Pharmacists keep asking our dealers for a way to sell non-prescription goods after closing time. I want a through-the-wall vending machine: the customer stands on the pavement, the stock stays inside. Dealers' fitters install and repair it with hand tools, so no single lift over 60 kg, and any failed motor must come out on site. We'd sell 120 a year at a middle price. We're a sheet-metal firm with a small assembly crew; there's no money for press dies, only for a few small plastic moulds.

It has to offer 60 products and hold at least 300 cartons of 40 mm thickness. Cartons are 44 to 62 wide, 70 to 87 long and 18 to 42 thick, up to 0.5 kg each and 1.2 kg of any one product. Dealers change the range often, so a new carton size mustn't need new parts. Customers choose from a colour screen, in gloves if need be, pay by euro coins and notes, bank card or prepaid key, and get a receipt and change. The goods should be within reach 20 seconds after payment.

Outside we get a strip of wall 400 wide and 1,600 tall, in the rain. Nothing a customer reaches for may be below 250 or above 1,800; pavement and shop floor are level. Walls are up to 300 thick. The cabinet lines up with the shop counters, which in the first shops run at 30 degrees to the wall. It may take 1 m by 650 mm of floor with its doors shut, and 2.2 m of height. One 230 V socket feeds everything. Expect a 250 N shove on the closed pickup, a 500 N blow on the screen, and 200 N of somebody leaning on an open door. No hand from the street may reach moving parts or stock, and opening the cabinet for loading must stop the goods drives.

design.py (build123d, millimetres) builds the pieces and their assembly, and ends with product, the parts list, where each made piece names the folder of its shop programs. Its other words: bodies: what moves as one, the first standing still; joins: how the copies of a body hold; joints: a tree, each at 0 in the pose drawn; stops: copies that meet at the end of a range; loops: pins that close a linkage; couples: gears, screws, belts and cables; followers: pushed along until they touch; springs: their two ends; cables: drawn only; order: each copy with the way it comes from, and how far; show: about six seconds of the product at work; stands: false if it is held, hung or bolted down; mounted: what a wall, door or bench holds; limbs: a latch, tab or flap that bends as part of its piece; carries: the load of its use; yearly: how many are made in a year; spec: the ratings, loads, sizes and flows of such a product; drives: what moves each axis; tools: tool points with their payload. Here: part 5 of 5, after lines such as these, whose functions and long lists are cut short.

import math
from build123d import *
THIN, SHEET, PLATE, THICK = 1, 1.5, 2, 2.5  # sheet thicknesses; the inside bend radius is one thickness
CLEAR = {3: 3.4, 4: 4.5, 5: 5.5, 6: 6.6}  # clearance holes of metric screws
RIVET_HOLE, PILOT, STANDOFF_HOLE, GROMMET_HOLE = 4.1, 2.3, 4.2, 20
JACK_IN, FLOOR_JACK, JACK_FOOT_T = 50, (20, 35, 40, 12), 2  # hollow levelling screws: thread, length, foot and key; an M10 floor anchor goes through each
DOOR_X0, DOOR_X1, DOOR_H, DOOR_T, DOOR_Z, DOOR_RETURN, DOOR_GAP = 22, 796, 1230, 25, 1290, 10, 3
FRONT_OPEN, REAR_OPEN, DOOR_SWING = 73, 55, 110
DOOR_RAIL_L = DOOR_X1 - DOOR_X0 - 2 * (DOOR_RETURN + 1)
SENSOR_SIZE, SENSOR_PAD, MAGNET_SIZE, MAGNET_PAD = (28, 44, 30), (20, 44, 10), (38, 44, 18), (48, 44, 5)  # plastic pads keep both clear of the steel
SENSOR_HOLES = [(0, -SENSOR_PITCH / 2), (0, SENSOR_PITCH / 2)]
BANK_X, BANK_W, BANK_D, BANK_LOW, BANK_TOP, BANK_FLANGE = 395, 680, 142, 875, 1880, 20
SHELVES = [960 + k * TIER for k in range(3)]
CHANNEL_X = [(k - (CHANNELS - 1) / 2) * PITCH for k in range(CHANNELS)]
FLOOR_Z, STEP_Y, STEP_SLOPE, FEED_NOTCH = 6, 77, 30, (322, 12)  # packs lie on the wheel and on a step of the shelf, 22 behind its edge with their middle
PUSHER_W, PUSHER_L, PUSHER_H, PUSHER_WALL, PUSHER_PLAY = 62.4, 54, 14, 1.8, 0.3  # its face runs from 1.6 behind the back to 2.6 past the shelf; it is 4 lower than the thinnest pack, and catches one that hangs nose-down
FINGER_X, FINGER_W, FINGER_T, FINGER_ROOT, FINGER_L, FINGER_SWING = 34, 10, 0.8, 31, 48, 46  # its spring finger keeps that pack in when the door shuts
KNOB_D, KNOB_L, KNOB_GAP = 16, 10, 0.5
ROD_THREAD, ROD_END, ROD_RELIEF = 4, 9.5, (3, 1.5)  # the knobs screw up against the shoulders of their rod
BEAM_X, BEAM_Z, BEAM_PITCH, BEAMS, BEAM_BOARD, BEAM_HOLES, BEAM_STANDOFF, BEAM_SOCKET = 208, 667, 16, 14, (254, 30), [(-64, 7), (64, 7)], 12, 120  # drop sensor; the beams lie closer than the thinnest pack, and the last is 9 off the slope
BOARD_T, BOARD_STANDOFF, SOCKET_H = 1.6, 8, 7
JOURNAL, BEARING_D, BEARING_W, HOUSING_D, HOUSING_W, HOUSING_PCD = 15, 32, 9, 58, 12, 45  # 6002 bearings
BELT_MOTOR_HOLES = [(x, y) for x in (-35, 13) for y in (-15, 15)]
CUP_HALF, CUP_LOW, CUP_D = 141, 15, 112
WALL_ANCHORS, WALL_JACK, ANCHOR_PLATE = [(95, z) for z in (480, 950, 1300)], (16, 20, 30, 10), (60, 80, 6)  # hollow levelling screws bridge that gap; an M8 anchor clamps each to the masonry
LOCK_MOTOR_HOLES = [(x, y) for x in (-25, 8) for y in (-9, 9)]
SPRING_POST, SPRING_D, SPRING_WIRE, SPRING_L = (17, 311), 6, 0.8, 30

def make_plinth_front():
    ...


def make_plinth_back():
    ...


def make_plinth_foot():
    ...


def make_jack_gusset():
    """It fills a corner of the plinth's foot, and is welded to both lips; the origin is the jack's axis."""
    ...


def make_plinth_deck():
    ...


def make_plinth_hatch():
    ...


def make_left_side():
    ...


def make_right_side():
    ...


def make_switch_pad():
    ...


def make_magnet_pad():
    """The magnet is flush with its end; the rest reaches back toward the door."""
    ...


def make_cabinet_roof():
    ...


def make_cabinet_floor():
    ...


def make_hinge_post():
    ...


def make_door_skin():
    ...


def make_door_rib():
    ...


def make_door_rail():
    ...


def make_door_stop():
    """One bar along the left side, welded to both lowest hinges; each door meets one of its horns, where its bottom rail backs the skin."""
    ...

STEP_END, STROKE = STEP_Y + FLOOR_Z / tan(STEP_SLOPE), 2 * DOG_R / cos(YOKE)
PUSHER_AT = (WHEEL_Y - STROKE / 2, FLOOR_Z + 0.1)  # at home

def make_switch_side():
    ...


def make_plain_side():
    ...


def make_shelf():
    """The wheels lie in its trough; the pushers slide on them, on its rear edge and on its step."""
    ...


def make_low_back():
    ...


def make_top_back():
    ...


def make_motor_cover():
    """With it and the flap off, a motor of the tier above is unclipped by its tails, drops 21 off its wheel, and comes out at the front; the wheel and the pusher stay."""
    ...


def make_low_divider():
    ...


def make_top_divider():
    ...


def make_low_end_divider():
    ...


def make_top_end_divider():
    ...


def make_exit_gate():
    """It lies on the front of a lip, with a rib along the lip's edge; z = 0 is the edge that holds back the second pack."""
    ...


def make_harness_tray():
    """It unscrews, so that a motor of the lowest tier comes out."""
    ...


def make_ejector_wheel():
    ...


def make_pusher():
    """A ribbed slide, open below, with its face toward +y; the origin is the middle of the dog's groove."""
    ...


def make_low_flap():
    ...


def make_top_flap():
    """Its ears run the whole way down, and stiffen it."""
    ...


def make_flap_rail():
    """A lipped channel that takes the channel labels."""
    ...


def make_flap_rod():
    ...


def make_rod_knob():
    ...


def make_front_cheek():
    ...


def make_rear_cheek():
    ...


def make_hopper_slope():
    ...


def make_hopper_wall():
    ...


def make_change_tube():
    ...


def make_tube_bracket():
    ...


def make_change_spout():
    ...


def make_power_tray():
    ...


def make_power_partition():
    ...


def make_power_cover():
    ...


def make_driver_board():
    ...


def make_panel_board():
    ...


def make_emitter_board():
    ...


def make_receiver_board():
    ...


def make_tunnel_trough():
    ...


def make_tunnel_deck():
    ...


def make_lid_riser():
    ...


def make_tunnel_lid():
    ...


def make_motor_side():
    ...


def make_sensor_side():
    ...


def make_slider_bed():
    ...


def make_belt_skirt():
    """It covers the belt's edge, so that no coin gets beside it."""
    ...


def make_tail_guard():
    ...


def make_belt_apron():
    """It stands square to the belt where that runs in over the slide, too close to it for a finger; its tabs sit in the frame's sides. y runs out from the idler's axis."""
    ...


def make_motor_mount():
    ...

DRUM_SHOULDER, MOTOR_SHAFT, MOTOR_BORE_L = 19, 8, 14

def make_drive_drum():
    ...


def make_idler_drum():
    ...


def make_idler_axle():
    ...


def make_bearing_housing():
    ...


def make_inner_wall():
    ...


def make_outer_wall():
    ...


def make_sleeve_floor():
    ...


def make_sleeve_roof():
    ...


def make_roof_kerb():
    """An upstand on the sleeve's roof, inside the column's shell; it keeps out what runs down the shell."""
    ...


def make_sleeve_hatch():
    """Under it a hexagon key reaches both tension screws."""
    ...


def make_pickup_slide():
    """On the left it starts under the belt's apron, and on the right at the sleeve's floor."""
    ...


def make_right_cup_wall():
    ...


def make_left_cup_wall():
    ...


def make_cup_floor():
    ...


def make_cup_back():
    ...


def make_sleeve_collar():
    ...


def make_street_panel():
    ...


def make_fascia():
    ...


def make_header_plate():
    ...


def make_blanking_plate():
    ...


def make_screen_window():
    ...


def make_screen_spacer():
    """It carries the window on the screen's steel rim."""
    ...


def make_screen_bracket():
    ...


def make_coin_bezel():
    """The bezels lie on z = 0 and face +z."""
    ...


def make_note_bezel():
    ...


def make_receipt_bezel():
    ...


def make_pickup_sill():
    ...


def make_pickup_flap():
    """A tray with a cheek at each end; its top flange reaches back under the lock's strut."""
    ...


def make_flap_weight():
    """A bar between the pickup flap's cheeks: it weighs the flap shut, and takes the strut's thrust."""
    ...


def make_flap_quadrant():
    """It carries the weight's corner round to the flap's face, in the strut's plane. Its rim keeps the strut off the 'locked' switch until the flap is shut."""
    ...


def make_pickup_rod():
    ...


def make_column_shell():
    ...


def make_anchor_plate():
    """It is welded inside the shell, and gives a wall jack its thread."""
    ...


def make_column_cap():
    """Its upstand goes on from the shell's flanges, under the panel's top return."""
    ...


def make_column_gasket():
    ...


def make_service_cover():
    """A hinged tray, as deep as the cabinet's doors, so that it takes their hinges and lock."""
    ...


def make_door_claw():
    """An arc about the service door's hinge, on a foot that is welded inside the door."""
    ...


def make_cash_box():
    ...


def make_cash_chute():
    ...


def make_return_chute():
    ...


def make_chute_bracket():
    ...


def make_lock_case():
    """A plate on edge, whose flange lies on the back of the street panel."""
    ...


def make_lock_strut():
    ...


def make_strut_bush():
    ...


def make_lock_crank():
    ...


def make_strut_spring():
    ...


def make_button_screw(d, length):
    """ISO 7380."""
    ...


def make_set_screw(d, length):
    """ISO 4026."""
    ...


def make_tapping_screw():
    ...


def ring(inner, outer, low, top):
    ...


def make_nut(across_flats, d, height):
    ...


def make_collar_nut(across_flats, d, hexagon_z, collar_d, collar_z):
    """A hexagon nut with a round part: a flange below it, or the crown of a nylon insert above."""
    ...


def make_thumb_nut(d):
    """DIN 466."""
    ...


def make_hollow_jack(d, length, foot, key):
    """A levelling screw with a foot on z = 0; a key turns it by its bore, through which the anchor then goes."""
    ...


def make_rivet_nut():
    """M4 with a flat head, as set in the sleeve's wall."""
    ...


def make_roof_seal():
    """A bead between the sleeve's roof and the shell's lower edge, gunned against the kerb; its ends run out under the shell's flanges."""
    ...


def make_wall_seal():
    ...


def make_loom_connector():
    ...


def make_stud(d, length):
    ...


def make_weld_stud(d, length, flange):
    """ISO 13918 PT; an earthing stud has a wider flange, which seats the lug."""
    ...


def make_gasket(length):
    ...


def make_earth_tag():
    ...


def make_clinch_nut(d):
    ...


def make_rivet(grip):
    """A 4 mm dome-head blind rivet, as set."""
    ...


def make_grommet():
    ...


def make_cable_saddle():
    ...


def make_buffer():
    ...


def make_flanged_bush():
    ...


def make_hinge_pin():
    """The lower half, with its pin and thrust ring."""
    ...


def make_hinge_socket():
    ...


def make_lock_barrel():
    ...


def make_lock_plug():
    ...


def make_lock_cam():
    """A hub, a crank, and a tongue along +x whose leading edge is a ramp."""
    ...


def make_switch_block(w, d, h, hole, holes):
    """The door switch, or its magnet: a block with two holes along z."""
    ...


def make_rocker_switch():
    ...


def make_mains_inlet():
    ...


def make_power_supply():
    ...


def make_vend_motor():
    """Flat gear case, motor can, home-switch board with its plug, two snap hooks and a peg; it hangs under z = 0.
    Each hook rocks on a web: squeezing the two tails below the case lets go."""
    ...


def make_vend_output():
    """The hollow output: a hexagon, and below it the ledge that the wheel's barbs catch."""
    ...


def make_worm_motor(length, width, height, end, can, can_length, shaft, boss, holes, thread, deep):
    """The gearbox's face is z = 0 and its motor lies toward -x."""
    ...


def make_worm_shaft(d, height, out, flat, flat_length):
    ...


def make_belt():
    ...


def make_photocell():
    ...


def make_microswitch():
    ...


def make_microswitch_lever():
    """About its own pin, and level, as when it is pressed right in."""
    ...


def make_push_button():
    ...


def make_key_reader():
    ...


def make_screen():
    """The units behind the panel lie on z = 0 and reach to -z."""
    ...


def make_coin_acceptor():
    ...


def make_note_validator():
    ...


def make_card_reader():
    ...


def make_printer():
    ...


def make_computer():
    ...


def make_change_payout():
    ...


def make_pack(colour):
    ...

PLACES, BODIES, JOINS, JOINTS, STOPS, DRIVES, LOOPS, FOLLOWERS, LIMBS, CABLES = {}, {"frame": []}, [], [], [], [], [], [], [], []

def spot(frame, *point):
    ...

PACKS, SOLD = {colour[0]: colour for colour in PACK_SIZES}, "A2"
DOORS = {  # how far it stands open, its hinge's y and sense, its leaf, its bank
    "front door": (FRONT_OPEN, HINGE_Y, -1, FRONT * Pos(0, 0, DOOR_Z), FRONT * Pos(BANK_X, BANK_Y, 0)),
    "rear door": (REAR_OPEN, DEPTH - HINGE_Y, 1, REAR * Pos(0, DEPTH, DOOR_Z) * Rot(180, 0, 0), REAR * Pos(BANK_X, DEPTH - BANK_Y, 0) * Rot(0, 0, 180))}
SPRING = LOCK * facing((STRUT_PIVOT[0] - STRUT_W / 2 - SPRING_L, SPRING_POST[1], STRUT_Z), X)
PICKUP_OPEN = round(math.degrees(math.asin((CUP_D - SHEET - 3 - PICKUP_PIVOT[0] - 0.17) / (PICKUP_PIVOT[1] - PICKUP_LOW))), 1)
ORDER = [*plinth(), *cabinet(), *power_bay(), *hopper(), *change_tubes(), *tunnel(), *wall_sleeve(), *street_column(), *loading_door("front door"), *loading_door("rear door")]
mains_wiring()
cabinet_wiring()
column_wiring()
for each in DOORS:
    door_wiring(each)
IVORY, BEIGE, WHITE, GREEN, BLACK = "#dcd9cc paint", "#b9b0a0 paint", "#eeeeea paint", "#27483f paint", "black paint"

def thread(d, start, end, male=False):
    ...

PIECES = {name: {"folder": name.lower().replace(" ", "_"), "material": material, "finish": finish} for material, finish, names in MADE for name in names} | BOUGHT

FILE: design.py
PIECES["Filling bracket"] = PIECES["Tube bracket"] | {"finish": "#b79a4a zinc steel"}
PIECES["Stud M4x10"]["finish"] = GREEN  # coated with the street panel, their threads masked
PIECES["Rod knob"]["threads"] = [thread(ROD_THREAD, (0, 0, 0), (0, 0, KNOB_L))]

for name, shoulder in (("Flap rod", BANK_W / 2 + KNOB_GAP), ("Pickup rod", CUP_HALF + KNOB_GAP)):
    PIECES[name]["threads"] = [thread(ROD_THREAD, (0, 0, end * (shoulder + ROD_RELIEF[1])), (0, 0, end * (shoulder + ROD_END)), True) for end in (-1, 1)]


if __name__ == "__main__":
    assembly = Compound(children=[
        *[at * piece for piece in [make_plinth_foot()] for at in PLACES["Plinth foot"]],  # Plinth foot
        *[at * piece for piece in [make_jack_gusset()] for at in PLACES["Jack gusset"]],  # Jack gusset
        *[at * piece for piece in [make_plinth_front()] for at in PLACES["Plinth front"]],  # Plinth front
        *[at * piece for piece in [make_plinth_back()] for at in PLACES["Plinth back"]],  # Plinth back
        *[at * piece for piece in [make_plinth_deck()] for at in PLACES["Plinth deck"]],  # Plinth deck
        *[at * piece for piece in [make_plinth_hatch()] for at in PLACES["Plinth hatch"]],  # Plinth hatch
        *[at * piece for piece in [make_cabinet_floor()] for at in PLACES["Cabinet floor"]],  # Cabinet floor
        *[at * piece for piece in [make_left_side()] for at in PLACES["Left side"]],  # Left side
        *[at * piece for piece in [make_right_side()] for at in PLACES["Right side"]],  # Right side
        *[at * piece for piece in [make_switch_pad()] for at in PLACES["Switch pad"]],  # Switch pad
        *[at * piece for piece in [make_cabinet_roof()] for at in PLACES["Cabinet roof"]],  # Cabinet roof
        *[at * piece for piece in [make_door_stop()] for at in PLACES["Door stop"]],  # Door stop
        *[at * piece for piece in [make_hinge_post()] for at in PLACES["Hinge post"]],  # Hinge post
        *[at * piece for piece in [make_power_tray()] for at in PLACES["Power tray"]],  # Power tray
        *[at * piece for piece in [make_power_partition()] for at in PLACES["Power partition"]],  # Power partition
        *[at * piece for piece in [make_power_cover()] for at in PLACES["Power cover"]],  # Power cover
        *[at * piece for piece in [make_driver_board()] for at in PLACES["Driver board"]],  # Driver board
        *[at * piece for piece in [make_front_cheek()] for at in PLACES["Front cheek"]],  # Front cheek
        *[at * piece for piece in [make_rear_cheek()] for at in PLACES["Rear cheek"]],  # Rear cheek
        *[at * piece for piece in [make_hopper_slope()] for at in PLACES["Hopper slope"]],  # Hopper slope
        *[at * piece for piece in [make_hopper_wall()] for at in PLACES["Hopper wall"]],  # Hopper wall
        *[at * piece for piece in [make_emitter_board()] for at in PLACES["Emitter board"]],  # Emitter board
        *[at * piece for piece in [make_receiver_board()] for at in PLACES["Receiver board"]],  # Receiver board
        *[at * piece for piece in [make_change_spout()] for at in PLACES["Change spout"]],  # Change spout
        *[at * piece for piece in [make_change_tube()] for at in PLACES["Change tube"]],  # Change tube
        *[at * piece for piece in [make_tube_bracket()] for at in PLACES["Tube bracket"]],  # Tube bracket
        *[at * piece for piece in [make_tube_bracket()] for at in PLACES["Filling bracket"]],  # Filling bracket
        *[at * piece for piece in [make_door_skin()] for at in PLACES["Door skin"]],  # Door skin
        *[at * piece for piece in [make_door_rib()] for at in PLACES["Door rib"]],  # Door rib
        *[at * piece for piece in [make_door_rail()] for at in PLACES["Door rail"]],  # Door rail
        *[at * piece for piece in [make_plain_side()] for at in PLACES["Plain side"]],  # Plain side
        *[at * piece for piece in [make_switch_side()] for at in PLACES["Switch side"]],  # Switch side
        *[at * piece for piece in [make_magnet_pad()] for at in PLACES["Magnet pad"]],  # Magnet pad
        *[at * piece for piece in [make_shelf()] for at in PLACES["Shelf"]],  # Shelf
        *[at * piece for piece in [make_low_back()] for at in PLACES["Low back"]],  # Low back
        *[at * piece for piece in [make_top_back()] for at in PLACES["Top back"]],  # Top back
        *[at * piece for piece in [make_low_divider()] for at in PLACES["Low divider"]],  # Low divider
        *[at * piece for piece in [make_top_divider()] for at in PLACES["Top divider"]],  # Top divider
        *[at * piece for piece in [make_low_end_divider()] for at in PLACES["Low end divider"]],  # Low end divider
        *[at * piece for piece in [make_top_end_divider()] for at in PLACES["Top end divider"]],  # Top end divider
        *[at * piece for piece in [make_exit_gate()] for at in PLACES["Exit gate"]],  # Exit gate
        *[at * piece for piece in [make_motor_cover()] for at in PLACES["Motor cover"]],  # Motor cover
        *[at * piece for piece in [make_harness_tray()] for at in PLACES["Harness tray"]],  # Harness tray
        *[at * piece for piece in [make_ejector_wheel()] for at in PLACES["Ejector wheel"]],  # Ejector wheel
        *[at * piece for piece in [make_pusher()] for at in PLACES["Pusher"]],  # Pusher
        *[at * piece for piece in [make_low_flap()] for at in PLACES["Low flap"]],  # Low flap
        *[at * piece for piece in [make_top_flap()] for at in PLACES["Top flap"]],  # Top flap
        *[at * piece for piece in [make_flap_rail()] for at in PLACES["Flap rail"]],  # Flap rail
        *[at * piece for piece in [make_flap_rod()] for at in PLACES["Flap rod"]],  # Flap rod
        *[at * piece for piece in [make_rod_knob()] for at in PLACES["Rod knob"]],  # Rod knob
        *[at * piece for piece in [make_tunnel_trough()] for at in PLACES["Tunnel trough"]],  # Tunnel trough
        *[at * piece for piece in [make_tunnel_deck()] for at in PLACES["Tunnel deck"]],  # Tunnel deck
        *[at * piece for piece in [make_lid_riser()] for at in PLACES["Lid riser"]],  # Lid riser
        *[at * piece for piece in [make_tunnel_lid()] for at in PLACES["Tunnel lid"]],  # Tunnel lid
        *[at * piece for piece in [make_slider_bed()] for at in PLACES["Slider bed"]],  # Slider bed
        *[at * piece for piece in [make_belt_skirt()] for at in PLACES["Belt skirt"]],  # Belt skirt
        *[at * piece for piece in [make_tail_guard()] for at in PLACES["Tail guard"]],  # Tail guard
        *[at * piece for piece in [make_belt_apron()] for at in PLACES["Belt apron"]],  # Belt apron
        *[at * piece for piece in [make_motor_side()] for at in PLACES["Motor side"]],  # Motor side
        *[at * piece for piece in [make_sensor_side()] for at in PLACES["Sensor side"]],  # Sensor side
        *[at * piece for piece in [make_motor_mount()] for at in PLACES["Motor mount"]],  # Motor mount
        *[at * piece for piece in [make_drive_drum()] for at in PLACES["Drive drum"]],  # Drive drum
        *[at * piece for piece in [make_idler_drum()] for at in PLACES["Idler drum"]],  # Idler drum
        *[at * piece for piece in [make_idler_axle()] for at in PLACES["Idler axle"]],  # Idler axle
        *[at * piece for piece in [make_bearing_housing()] for at in PLACES["Bearing housing"]],  # Bearing housing
        *[at * piece for piece in [make_inner_wall()] for at in PLACES["Inner wall"]],  # Inner wall
        *[at * piece for piece in [make_outer_wall()] for at in PLACES["Outer wall"]],  # Outer wall
        *[at * piece for piece in [make_sleeve_floor()] for at in PLACES["Sleeve floor"]],  # Sleeve floor
        *[at * piece for piece in [make_sleeve_roof()] for at in PLACES["Sleeve roof"]],  # Sleeve roof
        *[at * piece for piece in [make_roof_kerb()] for at in PLACES["Roof kerb"]],  # Roof kerb
        *[at * piece for piece in [make_sleeve_hatch()] for at in PLACES["Sleeve hatch"]],  # Sleeve hatch
        *[at * piece for piece in [make_pickup_slide()] for at in PLACES["Pickup slide"]],  # Pickup slide
        *[at * piece for piece in [make_left_cup_wall()] for at in PLACES["Left cup wall"]],  # Left cup wall
        *[at * piece for piece in [make_right_cup_wall()] for at in PLACES["Right cup wall"]],  # Right cup wall
        *[at * piece for piece in [make_cup_floor()] for at in PLACES["Cup floor"]],  # Cup floor
        *[at * piece for piece in [make_cup_back()] for at in PLACES["Cup back"]],  # Cup back
        *[at * piece for piece in [make_sleeve_collar()] for at in PLACES["Sleeve collar"]],  # Sleeve collar
        *[at * piece for piece in [make_wall_seal()] for at in PLACES["Wall seal"]],  # Wall seal
        *[at * piece for piece in [make_roof_seal()] for at in PLACES["Roof seal"]],  # Roof seal
        *[at * piece for piece in [make_pickup_flap()] for at in PLACES["Pickup flap"]],  # Pickup flap
        *[at * piece for piece in [make_flap_weight()] for at in PLACES["Flap weight"]],  # Flap weight
        *[at * piece for piece in [make_flap_quadrant()] for at in PLACES["Flap quadrant"]],  # Flap quadrant
        *[at * piece for piece in [make_pickup_rod()] for at in PLACES["Pickup rod"]],  # Pickup rod
        *[at * piece for piece in [make_lock_case()] for at in PLACES["Lock case"]],  # Lock case
        *[at * piece for piece in [make_lock_crank()] for at in PLACES["Lock crank"]],  # Lock crank
        *[at * piece for piece in [make_lock_strut()] for at in PLACES["Lock strut"]],  # Lock strut
        *[at * piece for piece in [make_strut_bush()] for at in PLACES["Strut bush"]],  # Strut bush
        *[at * piece for piece in [make_strut_spring()] for at in PLACES["Strut spring"]],  # Strut spring
        *[at * piece for piece in [make_street_panel()] for at in PLACES["Street panel"]],  # Street panel
        *[at * piece for piece in [make_fascia()] for at in PLACES["Fascia"]],  # Fascia
        *[at * piece for piece in [make_header_plate()] for at in PLACES["Header plate"]],  # Header plate
        *[at * piece for piece in [make_blanking_plate()] for at in PLACES["Blanking plate"]],  # Blanking plate
        *[at * piece for piece in [make_screen_window()] for at in PLACES["Screen window"]],  # Screen window
        *[at * piece for piece in [make_screen_spacer()] for at in PLACES["Screen spacer"]],  # Screen spacer
        *[at * piece for piece in [make_screen_bracket()] for at in PLACES["Screen bracket"]],  # Screen bracket
        *[at * piece for piece in [make_coin_bezel()] for at in PLACES["Coin bezel"]],  # Coin bezel
        *[at * piece for piece in [make_note_bezel()] for at in PLACES["Note bezel"]],  # Note bezel
        *[at * piece for piece in [make_receipt_bezel()] for at in PLACES["Receipt bezel"]],  # Receipt bezel
        *[at * piece for piece in [make_pickup_sill()] for at in PLACES["Pickup sill"]],  # Pickup sill
        *[at * piece for piece in [make_cash_box()] for at in PLACES["Cash box"]],  # Cash box
        *[at * piece for piece in [make_cash_chute()] for at in PLACES["Cash chute"]],  # Cash chute
        *[at * piece for piece in [make_return_chute()] for at in PLACES["Return chute"]],  # Return chute
        *[at * piece for piece in [make_chute_bracket()] for at in PLACES["Chute bracket"]],  # Chute bracket
        *[at * piece for piece in [make_column_shell()] for at in PLACES["Column shell"]],  # Column shell
        *[at * piece for piece in [make_anchor_plate()] for at in PLACES["Anchor plate"]],  # Anchor plate
        *[at * piece for piece in [make_column_cap()] for at in PLACES["Column cap"]],  # Column cap
        *[at * piece for piece in [make_column_gasket()] for at in PLACES["Column gasket"]],  # Column gasket
        *[at * piece for piece in [make_service_cover()] for at in PLACES["Service cover"]],  # Service cover
        *[at * piece for piece in [make_door_claw()] for at in PLACES["Door claw"]],  # Door claw
        *[at * piece for piece in [make_panel_board()] for at in PLACES["Panel board"]],  # Panel board
        *[at * piece for piece in [make_vend_motor()] for at in PLACES["Vend motor"]],  # Vend motor
        *[at * piece for piece in [make_vend_output()] for at in PLACES["Vend output"]],  # Vend output
        *[at * piece for piece in [make_belt()] for at in PLACES["Belt"]],  # Belt
        *[at * piece for piece in [make_photocell()] for at in PLACES["Photocell"]],  # Photocell
        *[at * piece for piece in [make_microswitch()] for at in PLACES["Microswitch"]],  # Microswitch
        *[at * piece for piece in [make_microswitch_lever()] for at in PLACES["Microswitch lever"]],  # Microswitch lever
        *[at * piece for piece in [make_hinge_pin()] for at in PLACES["Hinge pin"]],  # Hinge pin
        *[at * piece for piece in [make_hinge_socket()] for at in PLACES["Hinge socket"]],  # Hinge socket
        *[at * piece for piece in [make_lock_barrel()] for at in PLACES["Lock barrel"]],  # Lock barrel
        *[at * piece for piece in [make_lock_plug()] for at in PLACES["Lock plug"]],  # Lock plug
        *[at * piece for piece in [make_lock_cam()] for at in PLACES["Lock cam"]],  # Lock cam
        *[at * piece for piece in [make_rocker_switch()] for at in PLACES["Rocker switch"]],  # Rocker switch
        *[at * piece for piece in [make_mains_inlet()] for at in PLACES["Mains inlet"]],  # Mains inlet
        *[at * piece for piece in [make_power_supply()] for at in PLACES["Power supply"]],  # Power supply
        *[at * piece for piece in [make_change_payout()] for at in PLACES["Change payout"]],  # Change payout
        *[at * piece for piece in [make_push_button()] for at in PLACES["Push button"]],  # Push button
        *[at * piece for piece in [make_key_reader()] for at in PLACES["Key reader"]],  # Key reader
        *[at * piece for piece in [make_screen()] for at in PLACES["Screen"]],  # Screen
        *[at * piece for piece in [make_coin_acceptor()] for at in PLACES["Coin acceptor"]],  # Coin acceptor
        *[at * piece for piece in [make_note_validator()] for at in PLACES["Note validator"]],  # Note validator
        *[at * piece for piece in [make_card_reader()] for at in PLACES["Card reader"]],  # Card reader
        *[at * piece for piece in [make_printer()] for at in PLACES["Printer"]],  # Printer
        *[at * piece for piece in [make_computer()] for at in PLACES["Computer"]],  # Computer
        *[at * piece for piece in [make_grommet()] for at in PLACES["Grommet"]],  # Grommet
        *[at * piece for piece in [make_cable_saddle()] for at in PLACES["Cable saddle"]],  # Cable saddle
        *[at * piece for piece in [make_loom_connector()] for at in PLACES["Loom connector"]],  # Loom connector
        *[at * piece for piece in [make_hollow_jack(*FLOOR_JACK)] for at in PLACES["Jack screw"]],  # Jack screw
        *[at * piece for piece in [make_hollow_jack(*WALL_JACK)] for at in PLACES["Wall jack"]],  # Wall jack
        *[at * piece for piece in [make_rivet_nut()] for at in PLACES["Rivet nut"]],  # Rivet nut
        *[at * piece for piece in [make_tapping_screw()] for at in PLACES["Tapping screw"]],  # Tapping screw
        *[at * piece for piece in [make_worm_motor(58, 40, 33, 18, 31.5, 52, MOTOR_SHAFT, 13, BELT_MOTOR_HOLES, 4, 6)] for at in PLACES["Belt motor"]],  # Belt motor
        *[at * piece for piece in [make_worm_shaft(MOTOR_SHAFT, 33, 15, 7, 12)] for at in PLACES["Belt motor shaft"]],  # Belt motor shaft
        *[at * piece for piece in [make_worm_motor(46, 32, 25, 14.5, 24.4, 31, 6, 10, LOCK_MOTOR_HOLES, 3, 5)] for at in PLACES["Lock motor"]],  # Lock motor
        *[at * piece for piece in [make_worm_shaft(6, 25, 14, 5.5, 11)] for at in PLACES["Lock motor shaft"]],  # Lock motor shaft
        *[at * piece for piece in [ring(JOURNAL, 20.4, 0, BEARING_W)] for at in PLACES["Bearing inner ring"]],  # Bearing inner ring
        *[at * piece for piece in [ring(20.5, BEARING_D, 0, BEARING_W)] for at in PLACES["Bearing outer ring"]],  # Bearing outer ring
        *[at * piece for piece in [make_switch_block(*SENSOR_SIZE, 3, SENSOR_HOLES)] for at in PLACES["Door switch"]],  # Door switch
        *[at * piece for piece in [make_switch_block(*MAGNET_SIZE, CLEAR[3], SENSOR_HOLES)] for at in PLACES["Door magnet"]],  # Door magnet
        *[at * piece for piece in [make_buffer()] for at in PLACES["Flap buffer"]],  # Flap buffer
        *[at * piece for piece in [make_flanged_bush()] for at in PLACES["Flap bush"]],  # Flap bush
        *[at * piece for piece in [make_nut(22, 19, 3)] for at in PLACES["Lock nut"]],  # Lock nut
        *[at * piece for piece in [make_nut(22, 19, 3)] for at in PLACES["Button nut"]],  # Button nut
        *[at * piece for piece in [make_nut(27, 22, 4)] for at in PLACES["Key reader nut"]],  # Key reader nut
        *[at * piece for piece in [make_nut(7, 4, 3.2)] for at in PLACES["Nut M4"]],  # Nut M4
        *[at * piece for piece in [ring(4.3, 9, 0, 0.8)] for at in PLACES["Washer M4"]],  # Washer M4
        *[at * piece for piece in [ring(3.2, 7, 0, 0.5)] for at in PLACES["Washer M3"]],  # Washer M3
        *[at * piece for piece in [make_nut(30, 20, 10)] for at in PLACES["Jack nut"]],  # Jack nut
        *[at * piece for piece in [make_thumb_nut(4)] for at in PLACES["Thumb nut"]],  # Thumb nut
        *[at * piece for piece in [make_thumb_nut(3)] for at in PLACES["Thumb nut M3"]],  # Thumb nut M3
        *[at * piece for piece in [make_collar_nut(5.5, 3, 2.4, 5.2, (2.4, 4))] for at in PLACES["Lock nut M3"]],  # Lock nut M3
        *[at * piece for piece in [make_collar_nut(7, 4, 3.2, 6.6, (3.2, 5))] for at in PLACES["Lock nut M4"]],  # Lock nut M4
        *[at * piece for piece in [make_collar_nut(8, 5, 4.7, 7.5, (4.7, 6.2))] for at in PLACES["Lock nut M5"]],  # Lock nut M5
        *[at * piece for piece in [make_collar_nut(7, 4, 4.6, 10, (0, 0.8))] for at in PLACES["Flange nut M4"]],  # Flange nut M4
        *[at * piece for piece in [make_collar_nut(8, 5, 5, 11.8, (0, 1))] for at in PLACES["Flange nut M5"]],  # Flange nut M5
        *[at * piece for piece in [make_stud(3, 16)] for at in PLACES["Stud M3x16"]],  # Stud M3x16
        *[at * piece for piece in [make_stud(3, 8)] for at in PLACES["Stud M3x8"]],  # Stud M3x8
        *[at * piece for piece in [make_stud(4, 10)] for at in PLACES["Stud M4x10"]],  # Stud M4x10
        *[at * piece for piece in [make_stud(4, 12)] for at in PLACES["Stud M4x12"]],  # Stud M4x12
        *[at * piece for piece in [make_stud(4, 20)] for at in PLACES["Stud M4x20"]],  # Stud M4x20
        *[at * piece for piece in [make_stud(4, 10)] for at in PLACES["Earth stud"]],  # Earth stud
        *[at * piece for piece in [make_weld_stud(4, 10, 12)] for at in PLACES["Door earth stud"]],  # Door earth stud
        *[at * piece for piece in [make_weld_stud(5, 12, 6.5)] for at in PLACES["Bank stud"]],  # Bank stud
        *[at * piece for piece in [make_gasket(DOOR_H - 4 * SHEET)] for at in PLACES["Side gasket"]],  # Side gasket
        *[at * piece for piece in [make_gasket(DOOR_RAIL_L)] for at in PLACES["End gasket"]],  # End gasket
        *[at * piece for piece in [make_earth_tag()] for at in PLACES["Earth tag"]],  # Earth tag
        *[at * piece for piece in [make_clinch_nut(3)] for at in PLACES["Clinch nut M3"]],  # Clinch nut M3
        *[at * piece for piece in [make_clinch_nut(4)] for at in PLACES["Clinch nut M4"]],  # Clinch nut M4
        *[at * piece for piece in [make_clinch_nut(5)] for at in PLACES["Clinch nut M5"]],  # Clinch nut M5
        *[at * piece for piece in [make_clinch_nut(6)] for at in PLACES["Clinch nut M6"]],  # Clinch nut M6
        *[at * piece for piece in [ring(3, STANDOFF_HOLE, 0, BOARD_STANDOFF)] for at in PLACES["Standoff M3x8"]],  # Standoff M3x8
        *[at * piece for piece in [ring(3, STANDOFF_HOLE, 0, BEAM_STANDOFF)] for at in PLACES["Standoff M3x12"]],  # Standoff M3x12
        *[at * piece for piece in [make_set_screw(3, 5)] for at in PLACES["Set screw M3x5"]],  # Set screw M3x5
        *[at * piece for piece in [make_set_screw(3, 12)] for at in PLACES["Set screw M3x12"]],  # Set screw M3x12
        *[at * piece for piece in [make_button_screw(3, 4)] for at in PLACES["Screw M3x4"]],  # Screw M3x4
        *[at * piece for piece in [make_button_screw(3, 5)] for at in PLACES["Screw M3x5"]],  # Screw M3x5
        *[at * piece for piece in [make_button_screw(3, 6)] for at in PLACES["Screw M3x6"]],  # Screw M3x6
        *[at * piece for piece in [make_button_screw(3, 8)] for at in PLACES["Screw M3x8"]],  # Screw M3x8
        *[at * piece for piece in [make_button_screw(3, 16)] for at in PLACES["Screw M3x16"]],  # Screw M3x16
        *[at * piece for piece in [make_button_screw(3, 20)] for at in PLACES["Screw M3x20"]],  # Screw M3x20
        *[at * piece for piece in [make_button_screw(3, 30)] for at in PLACES["Screw M3x30"]],  # Screw M3x30
        *[at * piece for piece in [make_button_screw(4, 6)] for at in PLACES["Screw M4x6"]],  # Screw M4x6
        *[at * piece for piece in [make_button_screw(4, 8)] for at in PLACES["Screw M4x8"]],  # Screw M4x8
        *[at * piece for piece in [make_button_screw(4, 10)] for at in PLACES["Screw M4x10"]],  # Screw M4x10
        *[at * piece for piece in [make_button_screw(4, 12)] for at in PLACES["Screw M4x12"]],  # Screw M4x12
        *[at * piece for piece in [make_button_screw(4, 16)] for at in PLACES["Screw M4x16"]],  # Screw M4x16
        *[at * piece for piece in [make_button_screw(5, 8)] for at in PLACES["Screw M5x8"]],  # Screw M5x8
        *[at * piece for piece in [make_button_screw(5, 45)] for at in PLACES["Screw M5x45"]],  # Screw M5x45
        *[at * piece for piece in [make_button_screw(6, 10)] for at in PLACES["Screw M6x10"]],  # Screw M6x10
        *[at * piece for piece in [make_rivet(2.5)] for at in PLACES["Rivet grip 2.5"]],  # Rivet grip 2.5
        *[at * piece for piece in [make_rivet(3)] for at in PLACES["Rivet grip 3"]],  # Rivet grip 3
        *[at * piece for piece in [make_rivet(3.5)] for at in PLACES["Rivet grip 3.5"]],  # Rivet grip 3.5
        *[at * piece for piece in [make_rivet(5)] for at in PLACES["Rivet grip 5"]],  # Rivet grip 5
        *[at * piece for piece in [make_pack("White")] for at in PLACES["White pack"]],  # White pack
        *[at * piece for piece in [make_pack("Yellow")] for at in PLACES["Yellow pack"]],  # Yellow pack
        *[at * piece for piece in [make_pack("Pink")] for at in PLACES["Pink pack"]],  # Pink pack
        *[at * piece for piece in [make_pack("Blue")] for at in PLACES["Blue pack"]],  # Blue pack
        *[at * piece for piece in [make_pack("Orange")] for at in PLACES["Orange pack"]],  # Orange pack
    ])

product = {
    "name": "Through-the-wall pharmacy vending machine",
    "yearly": 120,
    "pieces": PIECES,
    "bodies": BODIES,
    "joins": JOINS,
    "joints": JOINTS,
    "stops": STOPS,
    "drives": DRIVES,
    "tools": [{"on": BODIES[f"pusher {SOLD}"][0], "at": spot(DOORS["front door"][4], CHANNEL_X[1], PUSHER_AT[0] + PUSHER_L / 2, SHELVES[0] + FLOOR_Z + PUSHER_H / 2), "payload_kg": 0.5}],  # the pusher's face, and the heaviest pack
    "loops": LOOPS,
    "limbs": LIMBS,
    "couples": [{"follows": "idler", "drive": "belt drum", "between": ["Idler drum-1", "Drive drum-1"], "belt": "Belt-1"}],
    "followers": FOLLOWERS,
    "springs": [{"copy": "Strut spring-1", "from": ["frame", spot(SPRING, 0, 0, 0)], "to": ["lock strut", spot(SPRING, 0, 0, SPRING_L)]}],
    # 230 V, 0.8 A: inlet with switch and 2 A fuse -> power supply (brown, blue).
    # Earth: the inlet has a stud of its own in the plinth; from two more, wires run to the supply, the cabinet and the column; from the cabinet to the power cover and both doors.
    # 24 V, 6.5 A: power supply -> driver board (red, black; 4 A fuse) -> link (24 V, 0 V, RS-485; 2.5 A) -> panel board. 5 V, 70 mA: a regulator on each of the two.
    # Motor rail, 24 V, 2.5 A at most, as ejector and belt run in turn: through both door switches in series, so that an open door stops both. There is no stop button.
    # 60 ejector motors, 0.9 A stalled, one at a time: a matrix of 6 row and 10 column transistors on the driver board, by each door's loom and its
    #   row switches (the bank's own switch has two more cores, to an input); each motor's home switch shows as a dip in the current through the shunt, and a jam as a rise.
    # Belt motor, 0.6 A, 2.5 A stalled: a transistor on the driver board, with the jog switch across it, and a 1.1 A resettable fuse.
    # Lock motor, 0.15 A, 0.65 A stalled: a transistor and a 0.3 A resettable fuse on the panel board; its two limit switches and the 15 buttons: inputs of that board.
    #   Its JST XH plugs are keyed by their pin count: 2 for the motors, 4 for the 24 V bus, 3 for the limit switches, and 5, 6 and 8 for the buttons.
    #   The strut reaches its 'locked' switch only over a shut flap; without that signal, which goes over the link, neither an ejector nor the belt is switched on.
    # Coin acceptor and note validator: 24 V and the MDB port of the panel board. Coin return motor, 0.3 A: a transistor there, worked by the return button.
    # Computer, screen, printer, card and key reader: 24 V and RS-485 from the panel board.
    "cables": CABLES,
    "order": ORDER,
    "show": [{"move": {f"ejector {SOLD}": 72, "sold pack": 30, "exit finger": FINGER_SWING}, "seconds": 0.4, "steady": True},
             {"move": {f"ejector {SOLD}": 180, "sold pack": 79}, "seconds": 0.5, "steady": True},
             {"move": {f"ejector {SOLD}": 360}, "seconds": 0.6, "steady": True},
             {"move": {"belt drum": 720}, "seconds": 1, "steady": True},
             {"move": {"lock crank": 180}, "seconds": 0.5},
             {"move": {"pickup flap": PICKUP_OPEN}, "seconds": 0.6},
             {"move": {"pickup flap": 0}, "seconds": 0.4},
             {"move": {"lock crank": 360, "guide flap B": 40}, "seconds": 0.6},
             {"move": {"guide flap B": 0, "service door lock": 90}, "seconds": 0.3},
             {"move": {"front door": -FRONT_OPEN, "rear door": -REAR_OPEN}, "seconds": 1.5},
             {"move": {f"{door} lock": 90 for door in DOORS}, "seconds": 0.3}],
    "carries": [{"on": [f"Shelf-{k + 1}"], "newtons": 120} for k in range(len(DOORS) * len(SHELVES))],  # 70 kg of stock on six shelves
    "stands": False,
    "mounted": ["Plinth foot-1"],  # anchored to the floor; the column's shell is anchored in the wall as well
    "spec": {"grams": 245000, "volts": 230, "watts": 150,
             "work": [{"drive": f"ejector {SOLD}", "by": "motor", "out": f"pusher {SOLD}", "travel": round(STROKE), "newtons": 12, "rated": 1200}],  # a pack from under a stack of 1.2 kg
             "loads": [{"joint": "pickup flap", "newtons": 250}, *[{"joint": door, "newtons": 200} for door in DOORS]]},
}
